**Kick-off: 50 mm flat vacuum suction cup for oily sheet metal**

We sell gripper components online to builders and maintenance crews of press lines. They need a flat suction cup that moves oily blanks quickly without letting them slide. We expect to sell 20,000 a year.

**Duty**
- Supply is -0.6 bar through a hose of 4 mm bore. Don't throttle it.
- Theoretical suction is 100 N. Rated payload is 5 kg at rest on dry sheet, by the trade's rule of half the theoretical suction. State separately what a gripper may count on with oiled sheet in motion.
- Side load is 78 N on dry sheet and 55 N on oiled.
- The cup gives 5 mm on landing, then holds the sheet firmly. Blanks of 0.7 mm must not stay dished.
- It works in drawing oil, on sheet up to 60 °C.

**Fit**
- The holder has a G1/4 female port to ISO 228-1, 12 mm deep, in a flat seat 28 mm across. The fitter seals the port.
- From seat to free lip: 32 mm at most.
- The gripped cup must land inside a 62 mm circle of unbroken sheet.
- Mass: 50 g at most, since a gripper carries dozens.
- A worn cup is changed with an ordinary open-ended spanner.

**Selling it**
- Each cup is posted in a padded bag, ready to screw in. Returns in this trade come from leaks and damaged threads.
- Customers will ask for other port threads later. We don't want a new mould for each.

**Making it**
Our maker is a rubber moulder with a small turning shop. Its presses take two-part moulds that open along one line, with no side cores. One operator tends several presses, so nothing may need aligning by hand in a hot mould.

## Design

**What the brief comes down to**

Three loads size the cup: 100 N of pull along the axis, 78 N sideways at the sheet, and the fitter's spanner. The spanner is by far the hardest on the metal. The pull and the oil decide the rubber.

**1. A single skirt, not a bellows**

A bellows cup would fit in 32 mm and give more than 5 mm of travel. But its folds sway under a side load, and fast transfer is mostly side load. I choose one short skirt under a thick hub. The free lip is 28 mm below the seat, and about 23 mm when gripping.

At 0.06 N/mm², 100 N needs a circle of √(4 × 100 / (π × 0.06)) = 46.1 mm. A 40 mm circle would give only 75 N. The vacuum must therefore reach almost to the lip. The free lip is 52 mm over its bead.

**2. A lip that wipes oil and then drains it**

A plain lip floats on an oil film. Mine has a round bead of 0.8 mm radius to seal, then a groove 0.9 mm wide and 0.4 mm deep with two sharp edges. The groove takes up the wiped oil and its edges bite on the sheet.

Eight radial drains, 0.8 mm wide and 0.35 mm deep, lead inward from the groove and keep it under vacuum. Its inner edge is 46.6 mm across, so the suction is π/4 × 46.6² × 0.06 = 102 N.

The skirt is about 1.2 mm thick over the groove and 2.1 mm where the lip's straight face ends. It is hinge and return spring in one.

**3. Cleats end the stroke**

With a smooth ceiling, a thin blank would be drawn up into the bell. Ribs on sixteen rays form a bed 35 mm across instead. It is a shallow cone, 5 mm above the free lip at the middle and 4.7 mm at the rim, so the rim lands first.

Chevron cuts, just over 1 mm deep, divide the long and diagonal ribs. This makes 28 blocks, with more edges to grip and more ways out for the oil. The gaps between ribs keep the air's way open when the sheet is down.

**4. Nitrile rubber, 60 Shore A**

Silicone and natural rubber swell in mineral drawing oil. Nitrile withstands it, and 60 °C is well within its range.

**5. Metal bonded into the hub**

A rubber cup pushed over a nipple is easier to replace, but it can twist or work off under side load. I vulcanise the rubber to an insert. The bonded underside has about 685 mm², so 100 N loads it with 0.15 MPa. Two collars, 31 mm across with a 28 mm groove between them, key the rubber as well. The hub is 37.5 mm across, which leaves 3.25 mm of rubber round them.

**6. Insert and stud are separate**

One turned piece would save a joint and a possible leak. But its port thread would have to go into the hot mould, and each new thread would need its own pocket there. With a separate stud, port threads up to G3/8 share one moulded body.

The stud screws into the insert by a G3/8 thread, with about seven turns engaged, until its end bears on a 3 mm floor. Anaerobic adhesive locks and seals it. Its plug ends 0.3 mm below the insert's shoulder, so the broad boss seats on the holder, not the stud.

**7. Aluminium, and what the spanner does to it**

Insert and stud have about 9.6 cm³ of metal. In steel that is 75 g, over the limit before any rubber is added. In 6061-T6 it is 26 g.

The weakest section is the stud's neck, 11.16 mm outside and 6.2 mm inside, or 67.6 mm².
- **Pull:** 100 / 67.6 = 1.5 MPa.
- **Side load:** if the neck took it all, 78 N × 24.7 mm / 123 mm³ = 16 MPa.
- **Spanner:** 20 N m on an oily thread (factor 0.12) pulls 20 / (0.12 × 0.01316) = 12.7 kN, or 187 MPa. If all the torque twisted the neck as well, it would add 81 MPa of shear: √(187² + 3 × 81²) = 234 MPa, just short of the alloy's yield strength of 240 MPa. At 12 N m it is 140 MPa.

I therefore specify 12 N m and forbid more than 20. The boss has flats for a 22 mm spanner, so the torque never passes through rubber.

**8. Air path**

The air passes a 7.2 mm hole in the rubber, 6.5 mm in the insert's floor and 6.2 mm in the stud. All are wider than the 4 mm hose. There is no filter; the line needs its own. A pulse of air back through the bore releases the sheet.

**Making 20,000 a year**

- **Cup:** injected under vacuum and cured on the insert in a two-part steel mould. Compression moulding has a simpler tool, but needs a blank laid in by hand and controls a thin lip less well. The rubber enters all round the air hole and spreads as a ring, so no knit line crosses the lip. The mould parts on the bead's outermost line, away from the sealing face. The oil groove is undercut by 0.26 mm (0.4 × sin 40°), which the rubber stretches over. The gate is cut out afterwards.
- **Insert:** turned from bar, with the air hole reamed and the flats milled, then blasted and primed. It drops into the mould boss first. A pilot enters the reamed hole, centres the insert and keeps rubber out, so the operator aligns nothing.
- **Stud:** turned from bar. The 6 mm key socket is broached into the air bore, which is slightly wider than the socket's flats, so the broach cuts only the corners.

There are no bought parts and no cables.

**Assembly and service**

1. Machine and wash both metal pieces; prime the insert.
2. Load the insert, inject, cure, strip, cut out the gate and tumble off the flash.
3. Put adhesive on the G3/8 thread, hold the flats and drive the stud home with 5 N m. The countersink leads it in and the floor stops it. Upside down it can't be driven, since the key doesn't enter the plain end of the 6.2 mm bore.
4. After the adhesive cures, check the port thread and leak-test on a smooth plate.

In service the whole cup is replaced.

**Check against the brief**

| Target | Verdict |
|---|---|
| 100 N suction | Met in theory: 102 N |
| 5 kg, dry, at rest, by the trade's rule | Met: 102 / 2 = 51 N, or 5.2 kg |
| Figures for oiled sheet | Given below; to be tested |
| Side load 78 N dry, 55 N oiled | Metal met: at most 140 + 16 = 156 MPa at 12 N m, against 240 MPa; grip to be tested |
| 5 mm give, then firm | To be tested: the bed's rim lands at 4.7 mm, and the last 0.3 mm needs its rubber to give |
| 0.7 mm blanks not dished | To be tested |
| Oil and 60 °C | Suitable compound; swelling to be tested |
| 32 mm from seat to lip | Met: 28 mm |
| 62 mm landing circle | Met: about 56 mm expected; 59 mm if the skirt lay fully flat |
| 50 g | Met: 40 g |
| Port 12 mm deep, 28 mm seat | Met: 10 mm stud, 25 mm boss |
| No throttling | Met: 6.2 mm against 4 mm |
| Ordinary spanner | Met for 22 mm jaws up to 9 mm thick; the flats' foot is 9.2 mm from the holder |
| Arrives tight, thread sound | Leak test on each cup; posting to be tested with the thread bare, which needs a cap if it suffers |
| Other port threads | Met up to G3/8: only the stud changes |
| Two-part mould, no hand alignment | Met |

**Weak spots**

- The lip should peel off before the theoretical force is reached. I estimate 92 N dry and 81 N oiled, still to be tested. At 5 kg that leaves a factor of 1.9 dry and 1.65 oiled.
- With a factor of 2 on oiled sheet, a gripper should count 4.1 kg at rest, 2.7 kg when lifting at 5 m/s² and 2 kg at 1 g. Carrying sideways at 5 m/s² allows less, as friction must hold the sheet too: 81 / 2 / (9.81 + 5 × 102 / 55) = 2.1 kg. Pull and side load must be tested together to confirm it.
- The adhesive must hold better than the fitter's port sealant, or the stud may stay in the holder when a cup is removed. This needs a test too.

design.py (build123d, millimetres) builds the pieces and their assembly, and ends with product, the parts list, where each made piece names the folder of its shop programs. Its other words: bodies: what moves as one, the first standing still; joins: how the copies of a body hold; joints: a tree, each at 0 in the pose drawn; holds_by: the pair that keeps a setting, or hand, or load; order: each copy with the way it comes from, and how far; show: about six seconds of the product at work; flexes: a piece that bends as the hinge; part_of: the larger machine; yearly: how many are made in a year; spec: the ratings, loads, sizes and flows of such a product; tools: tool points with their payload; tolerances: datums, sizes and fits that matter, by piece.

FILE: design.py
"""Flat vacuum suction cup, size 50, for oily sheet metal: nitrile rubber vulcanised to an aluminium insert, with a G1/4 male stud."""

import math

from build123d import *


# Ratings
HEIGHT = 38
SHOULDER_Z = 28
STROKE = 5  # until the cleats carry the sheet
VACUUM_BAR = 0.6
SUCTION_N = 100  # the vacuum on the oil groove's circle, with no safety factor, as such cups are rated
SHEAR_N = 78  # on dry sheet; 55 on oiled
PAYLOAD_KG = 5  # at rest on dry sheet: half the suction force
# Derating: the lip pulls off at about 92 N dry and 81 N oiled. With a factor of 2 on oiled sheet, a gripper counts
# 4.1 kg a cup at rest, 2.7 kg when it lifts at 5 m/s2, and 2 kg at 1 g.
HOSE_BORE = 4
GRAMS = 39.8

# Pipe threads to ISO 228-1, 19 threads to the inch
PITCH = 1.337
THREAD_ANGLE = 55
THREAD_DEPTH = 0.856
THREAD_FLAT = PITCH / 6  # the rounding of crest and root is drawn flat
G14_D = 13.157  # G1/4 A, into the gripper's holder, where the fitter seals it
G38_D = 16.662  # G3/8, stud in insert; its seven turns outlast the stud's neck
FLANK_PLAY = 0.06  # flanks are cut to the middle of their tolerance: male under size, female over
CREST_PLAY = 0.03  # off a male thread's major diameter
CORE_PLAY = 0.2  # on a female thread's minor diameter

# Cup: hub, skirt and lip; heights are taken from the lip
LIP_D = 52  # free; the flattened skirt spreads to 56
BEAD_R = 0.8
BEAD_BLEND = 0.5
HUB_D = 37.5
HUB_TOP = 18
HUB_FOOT = 8.3
HUB_EDGE = 0.5
HUB_BLEND = 2
SKIRT_R = 30  # the dome of the skirt's outside
LIP_ANGLE = 40  # of the lip's inner face to the sheet
LIP_FACE = 4.2  # its straight length, from the bead
CEILING_Z = 9.4
RECESS_D = 9.8
RECESS_Z = 10.2
AIR_HOLE_D = 7.2  # the rubber is gated all round this hole, and the gate is cut out

# Cup: the ring groove that takes up the oil, and the drains that lead inward from it
OIL_START = 0.9  # from the bead, along the lip's face
OIL_W = 0.9
OIL_DEPTH = 0.4
DRAINS = 8
DRAIN_W = 0.8
DRAIN_DEPTH = 0.35
DRAIN_END_R = 16.5

# Cup: cleats, in long, diagonal and short ribs on sixteen rays
RAYS = 16
RAY_STEP = 360 / RAYS
BED_R = 17.5
BED_STEP = 0.3  # a gripping edge at the rim, up to a ledge that runs out in the bell
BED_DROP = 0.3  # the bed is a shallow cone, whose rim lands first
RIB_W = 3.7
SHORT_RIB_W = 2.7
LONG_START_R = 5
DIAGONAL_START_R = 7.5
SHORT_START_R = 12.4
LONG_TIPS_R = (8.6, 13.7)
DIAGONAL_TIP_R = 12.2
CHEVRON_ANGLE = 100
CHEVRON_W = 1.1
CHEVRON_DEPTH = 1
NOTCH_R = 2.3

# Insert; heights are taken from its underside
INSERT_Z = 11
INSERT_H = SHOULDER_Z - INSERT_Z
BOSS_D = 25
BOSS_EDGE = 0.4
SPANNER = 22  # ISO 272; tighten the cup to 12 N m, and never past 20, for the stud's neck
FLATS_AF = SPANNER - 0.2
FLATS_FOOT = 7.8
FLANGE_D = 29
FLANGE_TOP = 7.2
FLANGE_EDGE = 0.2
STEP_BLEND = 0.3
COLLAR_D = 31  # two collars key into the rubber
COLLAR_H = 1.5
COLLAR_EDGE = 0.3
KEY_D = 28  # the groove between the collars
KEY_W = 2
COLLARS_TOP = 2 * COLLAR_H + KEY_W
MOUTH_D = 18.8
FLOOR = 3  # takes the thrust of the tightened stud
FLOOR_HOLE_D = 6.5  # reamed: the mould's pilot centres the insert in it and keeps the rubber out
FLOOR_HOLE_EDGE = 0.15
FLOOR_SINK = 1  # countersink on the stud's side, which leads that pilot in
RELIEF_D = 17  # the G3/8 thread runs out in it
RELIEF_W = 3

# Stud; heights are taken from its lower end, which bears on the insert's floor
STUD_Z = INSERT_Z + FLOOR
STUD_H = HEIGHT - STUD_Z
PLUG_SUNK = 0.3  # under the shoulder, so that the boss seats on the holder
PLUG_H = SHOULDER_Z - PLUG_SUNK - STUD_Z
THREAD_CHAMFER = 1
THREAD_START = STUD_H + PITCH / 2
THREAD_TURNS = 7
NECK_D = G14_D - 2 * THREAD_CHAMFER
NECK_H = 2
NECK_BLEND = 0.6
BORE_D = 6.2
BORE_MOUTH_D = 8
HEX_KEY = 6  # ISO 2936; the stud is driven home with 5 N m
SOCKET_AF = HEX_KEY + 0.1
SOCKET_TURN = 30
SOCKET_DEPTH = 8


def heading(degrees):
    """Unit vector in a sketch."""
    return Vector(math.cos(math.radians(degrees)), math.sin(math.radians(degrees)))


BEAD_CENTRE = Vector(LIP_D / 2 - BEAD_R, BEAD_R)


def lip_point(along, deep=0):
    """Radius and height of a point so far up the lip's inner face, and so deep in the rubber."""
    return BEAD_CENTRE + heading(180 - LIP_ANGLE) * along + heading(90 - LIP_ANGLE) * (deep - BEAD_R)


def corner(sketch, point):
    """The sketch's vertex at a point."""
    return sketch.vertices().sort_by_distance(Vector(point))[0]


def insert_body():
    """The insert's turned outside: two collars, flange and boss. The rubber is moulded round it."""
    collar, key, flange, boss = COLLAR_D / 2, KEY_D / 2, FLANGE_D / 2, BOSS_D / 2
    with BuildPart() as body:
        with BuildSketch(Plane.XZ) as section:
            Polygon(
                (0, 0), (collar, 0), (collar, COLLAR_H), (key, COLLAR_H), (key, COLLAR_H + KEY_W), (collar, COLLAR_H + KEY_W),
                (collar, COLLARS_TOP), (flange, COLLARS_TOP), (flange, FLANGE_TOP), (boss, FLANGE_TOP), (boss, INSERT_H), (0, INSERT_H),
                align=None,
            )
            chamfer([corner(section, (collar, z)) for z in (0, COLLARS_TOP)], COLLAR_EDGE)
            chamfer(corner(section, (flange, FLANGE_TOP)), FLANGE_EDGE)
            fillet([corner(section, p) for p in ((flange, COLLARS_TOP), (boss, FLANGE_TOP))], STEP_BLEND)
        revolve(axis=Axis.Z)
    return body.part


def drain_grooves():
    """The radial grooves that put the oil groove under vacuum, each midway between two rays."""
    with BuildPart() as grooves:
        with BuildSketch(Plane.XZ):
            with BuildLine():
                floor = Line(lip_point(OIL_START + OIL_W / 2, DRAIN_DEPTH), lip_point(LIP_FACE, DRAIN_DEPTH))
                dome = TangentArc(floor @ 1, (RECESS_D / 2, CEILING_Z + DRAIN_DEPTH), tangent=floor % 1)
                Polyline(dome @ 1, (RECESS_D / 2, 0), ((floor @ 0).X, 0), floor @ 0)
            make_face()
        revolve(axis=Axis.Z)
        with BuildSketch():
            with PolarLocations((DRAIN_END_R + LIP_D / 2) / 2, DRAINS, start_angle=-RAY_STEP / 2):
                SlotOverall(LIP_D / 2 - DRAIN_END_R, DRAIN_W)
        extrude(amount=HUB_TOP, mode=Mode.INTERSECT)
    return grooves.part


def chevron():
    """A cut across a rib: sharp at the outer block's tip, which is the origin, and round in the inner block."""
    arm = NOTCH_R / math.tan(math.radians(CHEVRON_ANGLE / 2))
    horn = NOTCH_R - CHEVRON_W
    with BuildSketch() as cut:
        with BuildLine():
            Polyline((horn, NOTCH_R), (arm, NOTCH_R), (0, 0), (arm, -NOTCH_R), (horn, -NOTCH_R))
            ThreePointArc((horn, -NOTCH_R), (-CHEVRON_W, 0), (horn, NOTCH_R))
        make_face()
    return cut.sketch


def cleats():
    """28 blocks that carry the sheet; the gaps between them keep the air's way open."""
    rows = (  # start radius, width, count, first ray
        (LONG_START_R, RIB_W, RAYS // 4, 0),
        (DIAGONAL_START_R, RIB_W, RAYS // 4, 2 * RAY_STEP),
        (SHORT_START_R, SHORT_RIB_W, RAYS // 2, RAY_STEP),
    )
    rim_z = STROKE - BED_DROP
    ledge_z = rim_z + BED_STEP
    cut = chevron()
    with BuildPart() as ribs:
        # The bed, with the step and the ledge at its rim
        with BuildSketch(Plane.XZ):
            Polygon(
                (RECESS_D / 2, STROKE), (BED_R, rim_z), (BED_R, ledge_z), (HUB_D / 2, ledge_z), (BED_R, RECESS_Z), (RECESS_D / 2, RECESS_Z),
                align=None,
            )
        revolve(axis=Axis.Z)
        # Ribs with round inner ends
        with BuildSketch():
            for start, width, count, first in rows:
                with PolarLocations((start + LIP_D / 2) / 2, count, start_angle=first):
                    SlotOverall(LIP_D / 2 - start, width)
        extrude(amount=RECESS_Z, mode=Mode.INTERSECT)
        # Chevrons let the oil out and add gripping edges
        with BuildSketch():
            for tip in LONG_TIPS_R:
                with PolarLocations(tip, RAYS // 4):
                    add(cut)
            with PolarLocations(DIAGONAL_TIP_R, RAYS // 4, start_angle=2 * RAY_STEP):
                add(cut)
        extrude(amount=STROKE + CHEVRON_DEPTH, mode=Mode.SUBTRACT)
    return ribs.part


def thread_turn():
    """One turn of the G1/4 thread's groove, right-handed, from z = 0."""
    root, reach, flat = G14_D / 2 - THREAD_DEPTH, THREAD_CHAMFER, THREAD_FLAT / 2
    flank = flat + reach * math.tan(math.radians(THREAD_ANGLE / 2))
    with BuildPart() as turn:
        with BuildLine():
            Helix(PITCH, PITCH, root)
        with BuildSketch(Plane.XZ):
            Polygon((root, -flat), (root + reach, -flank), (root + reach, flank), (root, flat), align=None)
        sweep(is_frenet=True)
    return turn.part


def make_cup():
    drains, ribs, insert = drain_grooves(), cleats(), insert_body()
    hub_edge, hub_foot = (HUB_D / 2, HUB_TOP), (HUB_D / 2, HUB_FOOT)
    waist = BEAD_CENTRE + Vector(0, BEAD_R)
    with BuildPart() as cup:
        with BuildSketch(Plane.XZ) as section:
            with BuildLine():
                # Lip: round bead, oil groove with two sharp edges, straight face
                ThreePointArc(waist, (LIP_D / 2, BEAD_R), lip_point(0))
                Polyline(
                    lip_point(0), lip_point(OIL_START), lip_point(OIL_START, OIL_DEPTH),
                    lip_point(OIL_START + OIL_W, OIL_DEPTH), lip_point(OIL_START + OIL_W), lip_point(LIP_FACE),
                )
                # Bell
                bell = TangentArc(lip_point(LIP_FACE), (RECESS_D / 2, CEILING_Z), tangent=heading(180 - LIP_ANGLE))
                # Recess, air hole and hub
                Polyline(bell @ 1, (RECESS_D / 2, RECESS_Z), (AIR_HOLE_D / 2, RECESS_Z), (AIR_HOLE_D / 2, HUB_TOP), hub_edge, hub_foot)
                # Skirt
                RadiusArc(hub_foot, waist, SKIRT_R)
            make_face()
            fillet(corner(section, hub_edge), HUB_EDGE)
            fillet(corner(section, hub_foot), HUB_BLEND)
            fillet(corner(section, waist), BEAD_BLEND)
        revolve(axis=Axis.Z)
        add(drains, mode=Mode.SUBTRACT)
        add(ribs)
        with Locations((0, 0, INSERT_Z)):
            add(insert, mode=Mode.SUBTRACT)
    return cup.part


def make_insert():
    body = insert_body()
    hole, relief, thread, mouth = FLOOR_HOLE_D / 2, RELIEF_D / 2, G38_D / 2, MOUTH_D / 2
    with BuildPart() as insert:
        add(body)
        # Air hole, thread relief, G3/8 thread and its countersink
        with BuildSketch(Plane.XZ):
            Polygon(
                (0, 0), (hole + FLOOR_HOLE_EDGE, 0), (hole, FLOOR_HOLE_EDGE), (hole, FLOOR - FLOOR_SINK), (hole + FLOOR_SINK, FLOOR),
                (relief, FLOOR), (relief, FLOOR + RELIEF_W), (thread, FLOOR + RELIEF_W),
                (thread, INSERT_H - (mouth - thread)), (mouth, INSERT_H), (0, INSERT_H),
                align=None,
            )
        revolve(axis=Axis.Z, mode=Mode.SUBTRACT)
        # Spanner flats
        with BuildSketch(Plane.XY.offset(FLATS_FOOT)):
            Rectangle(FLANGE_D, FLANGE_D)
            Rectangle(FLANGE_D, FLATS_AF, mode=Mode.SUBTRACT)
        extrude(amount=INSERT_H, mode=Mode.SUBTRACT)
        chamfer(insert.faces().sort_by(Axis.Z)[-1].outer_wire().edges(), BOSS_EDGE)
    return insert.part


def make_stud():
    groove = thread_turn()
    bore, plug, neck, thread = BORE_D / 2, G38_D / 2, NECK_D / 2, G14_D / 2
    with BuildPart() as stud:
        with BuildSketch(Plane.XZ) as section:
            Polygon(
                (bore, 0), (plug, 0), (plug, PLUG_H), (neck, PLUG_H), (neck, PLUG_H + NECK_H),
                (thread, PLUG_H + NECK_H + THREAD_CHAMFER), (thread, STUD_H), (bore, STUD_H),
                align=None,
            )
            chamfer([corner(section, p) for p in ((plug, 0), (plug, PLUG_H), (thread, STUD_H))], THREAD_CHAMFER)
            chamfer([corner(section, (bore, z)) for z in (0, STUD_H)], BORE_MOUTH_D / 2 - bore)
            fillet(corner(section, (neck, PLUG_H)), NECK_BLEND)
        revolve(axis=Axis.Z)
        # The bare G1/4 thread, running out in the neck
        for turn in range(1, THREAD_TURNS + 1):
            with Locations((0, 0, THREAD_START - turn * PITCH)):
                add(groove, mode=Mode.SUBTRACT)
        # Hexagon socket, broached into the air bore
        with BuildSketch(Plane.XY.offset(STUD_H)):
            RegularPolygon(SOCKET_AF / 2, 6, major_radius=False, rotation=SOCKET_TURN)
        extrude(amount=-SOCKET_DEPTH, mode=Mode.SUBTRACT)
    return stud.part


if __name__ == "__main__":
    assembly = Compound(children=[
        Location((0, 0, 0)) * make_cup(),  # Cup-1
        Location((0, 0, INSERT_Z)) * make_insert(),  # Insert-1
        Location((0, 0, STUD_Z)) * make_stud(),  # Stud-1
    ])

product = {
    "name": "Flat vacuum suction cup, 50 mm, G1/4 male",
    "yearly": 20000,
    "part_of": "vacuum gripper",
    "pieces": {
        "Cup": {"folder": "cup", "material": "rubber NBR", "finish": "#22328a rubber"},  # 60 Shore A
        "Insert": {
            "folder": "insert", "material": "aluminium 6061-T6", "finish": "matt blasted aluminium",
            "threads": [{"male": False, "d": G38_D, "pitch": PITCH, "from": [0, 0, INSERT_H], "to": [0, 0, FLOOR + RELIEF_W]}],
        },
        "Stud": {
            "folder": "stud", "material": "aluminium 6061-T6", "finish": "bright aluminium",
            "threads": [
                {"male": True, "d": G38_D, "pitch": PITCH, "from": [0, 0, 0], "to": [0, 0, PLUG_H]},
                {"male": True, "d": G14_D, "pitch": PITCH, "from": [0, 0, STUD_H], "to": [0, 0, PLUG_H + NECK_H]},
            ],
        },
    },
    "bodies": {"lip": ["Cup-1"], "holder": ["Insert-1", "Stud-1"]},  # only the lip stays on the sheet; hub and cleats go with the holder
    "joins": [
        ["Cup-1", "Insert-1", "overmould"],
        ["Stud-1", "Insert-1", "glue"],  # anaerobic adhesive locks and seals the G3/8 thread
    ],
    # The only axis is passive: the vacuum flattens the skirt until the cleats land on the sheet, and the rubber springs back.
    # Ejector, valve and vacuum switch belong to the gripper; the cup has no drive, cable or sensor.
    "joints": [{
        "name": "stroke", "type": "slide", "on": "lip", "moves": "holder", "at": [0, 0, lip_point(LIP_FACE).Y], "axis": [0, 0, -1],
        "range": [0, STROKE], "flexes": "Cup-1", "holds_by": "load",  # the lip also spreads, tilts and follows curved sheet
    }],
    "order": [
        {"put": ["Insert-1"]},
        {"put": ["Cup-1"], "from": [0, 0, -1], "travel": HUB_TOP},  # not pushed on: the rubber is injected and cured round the insert
        {"put": ["Stud-1"], "from": [0, 0, 1], "travel": STUD_H},  # screwed in by its socket until it seats on the floor
    ],
    "show": [
        {"move": {"stroke": STROKE}, "seconds": 2.5},
        {"move": {"stroke": STROKE}, "seconds": 1.5},
        {"move": {"stroke": 0}, "seconds": 2},
    ],
    "tolerances": {
        "Insert": {  # the mould centres the air hole and shuts on the flange, whose height sets the gate's gap
            "general": "ISO 2768-mK",
            "datums": [[COLLAR_D / 4, 0, 0], [BOSS_D / 2, 0, (FLATS_FOOT + INSERT_H) / 2]],
            "features": [
                {"at": [BOSS_D / 2, 0, (FLATS_FOOT + INSERT_H) / 2], "size": "h9"},
                {"at": [FLOOR_HOLE_D / 2, 0, (FLOOR - FLOOR_SINK) / 2], "size": "H8", "position": 0.05},
                {"at": [(BOSS_D + FLANGE_D) / 4, 0, FLANGE_TOP], "place": 0.05},
                {"at": [G38_D / 3, 0, FLOOR], "place": 0.05},
                {"at": [(MOUTH_D + BOSS_D) / 4, 0, INSERT_H], "place": 0.05},
            ],
        },
        "Stud": {  # with the insert's floor and shoulder, this keeps the plug under the shoulder
            "general": "ISO 2768-mK",
            "datums": [[G38_D / 3, 0, 0], [G38_D / 2, 0, PLUG_H / 2]],
            "features": [{"at": [(NECK_D + G38_D) / 4, 0, PLUG_H], "place": 0.1}],
        },
    },
    "tools": [{"on": "Cup-1", "at": [0, 0, STROKE], "payload_kg": PAYLOAD_KG}],
    "spec": {
        "size": [LIP_D, LIP_D, HEIGHT],
        "grams": GRAMS,
        "mates": [["Stud-1", "G1/4"]],
        "flows": [{"of": "air", "bar": -VACUUM_BAR, "in": [0, 0, RECESS_Z], "out": [0, 0, HEIGHT - 1], "bore": HOSE_BORE}],  # reversed to blow off
        "loads": [  # the gripper's pull and push on the stud, against the sheet that the vacuum holds
            {"on": "Stud-1", "newtons": SUCTION_N, "way": [0, 0, 1]},
            {"on": "Stud-1", "newtons": SHEAR_N, "way": [1, 0, 0]},
        ],
    },
}
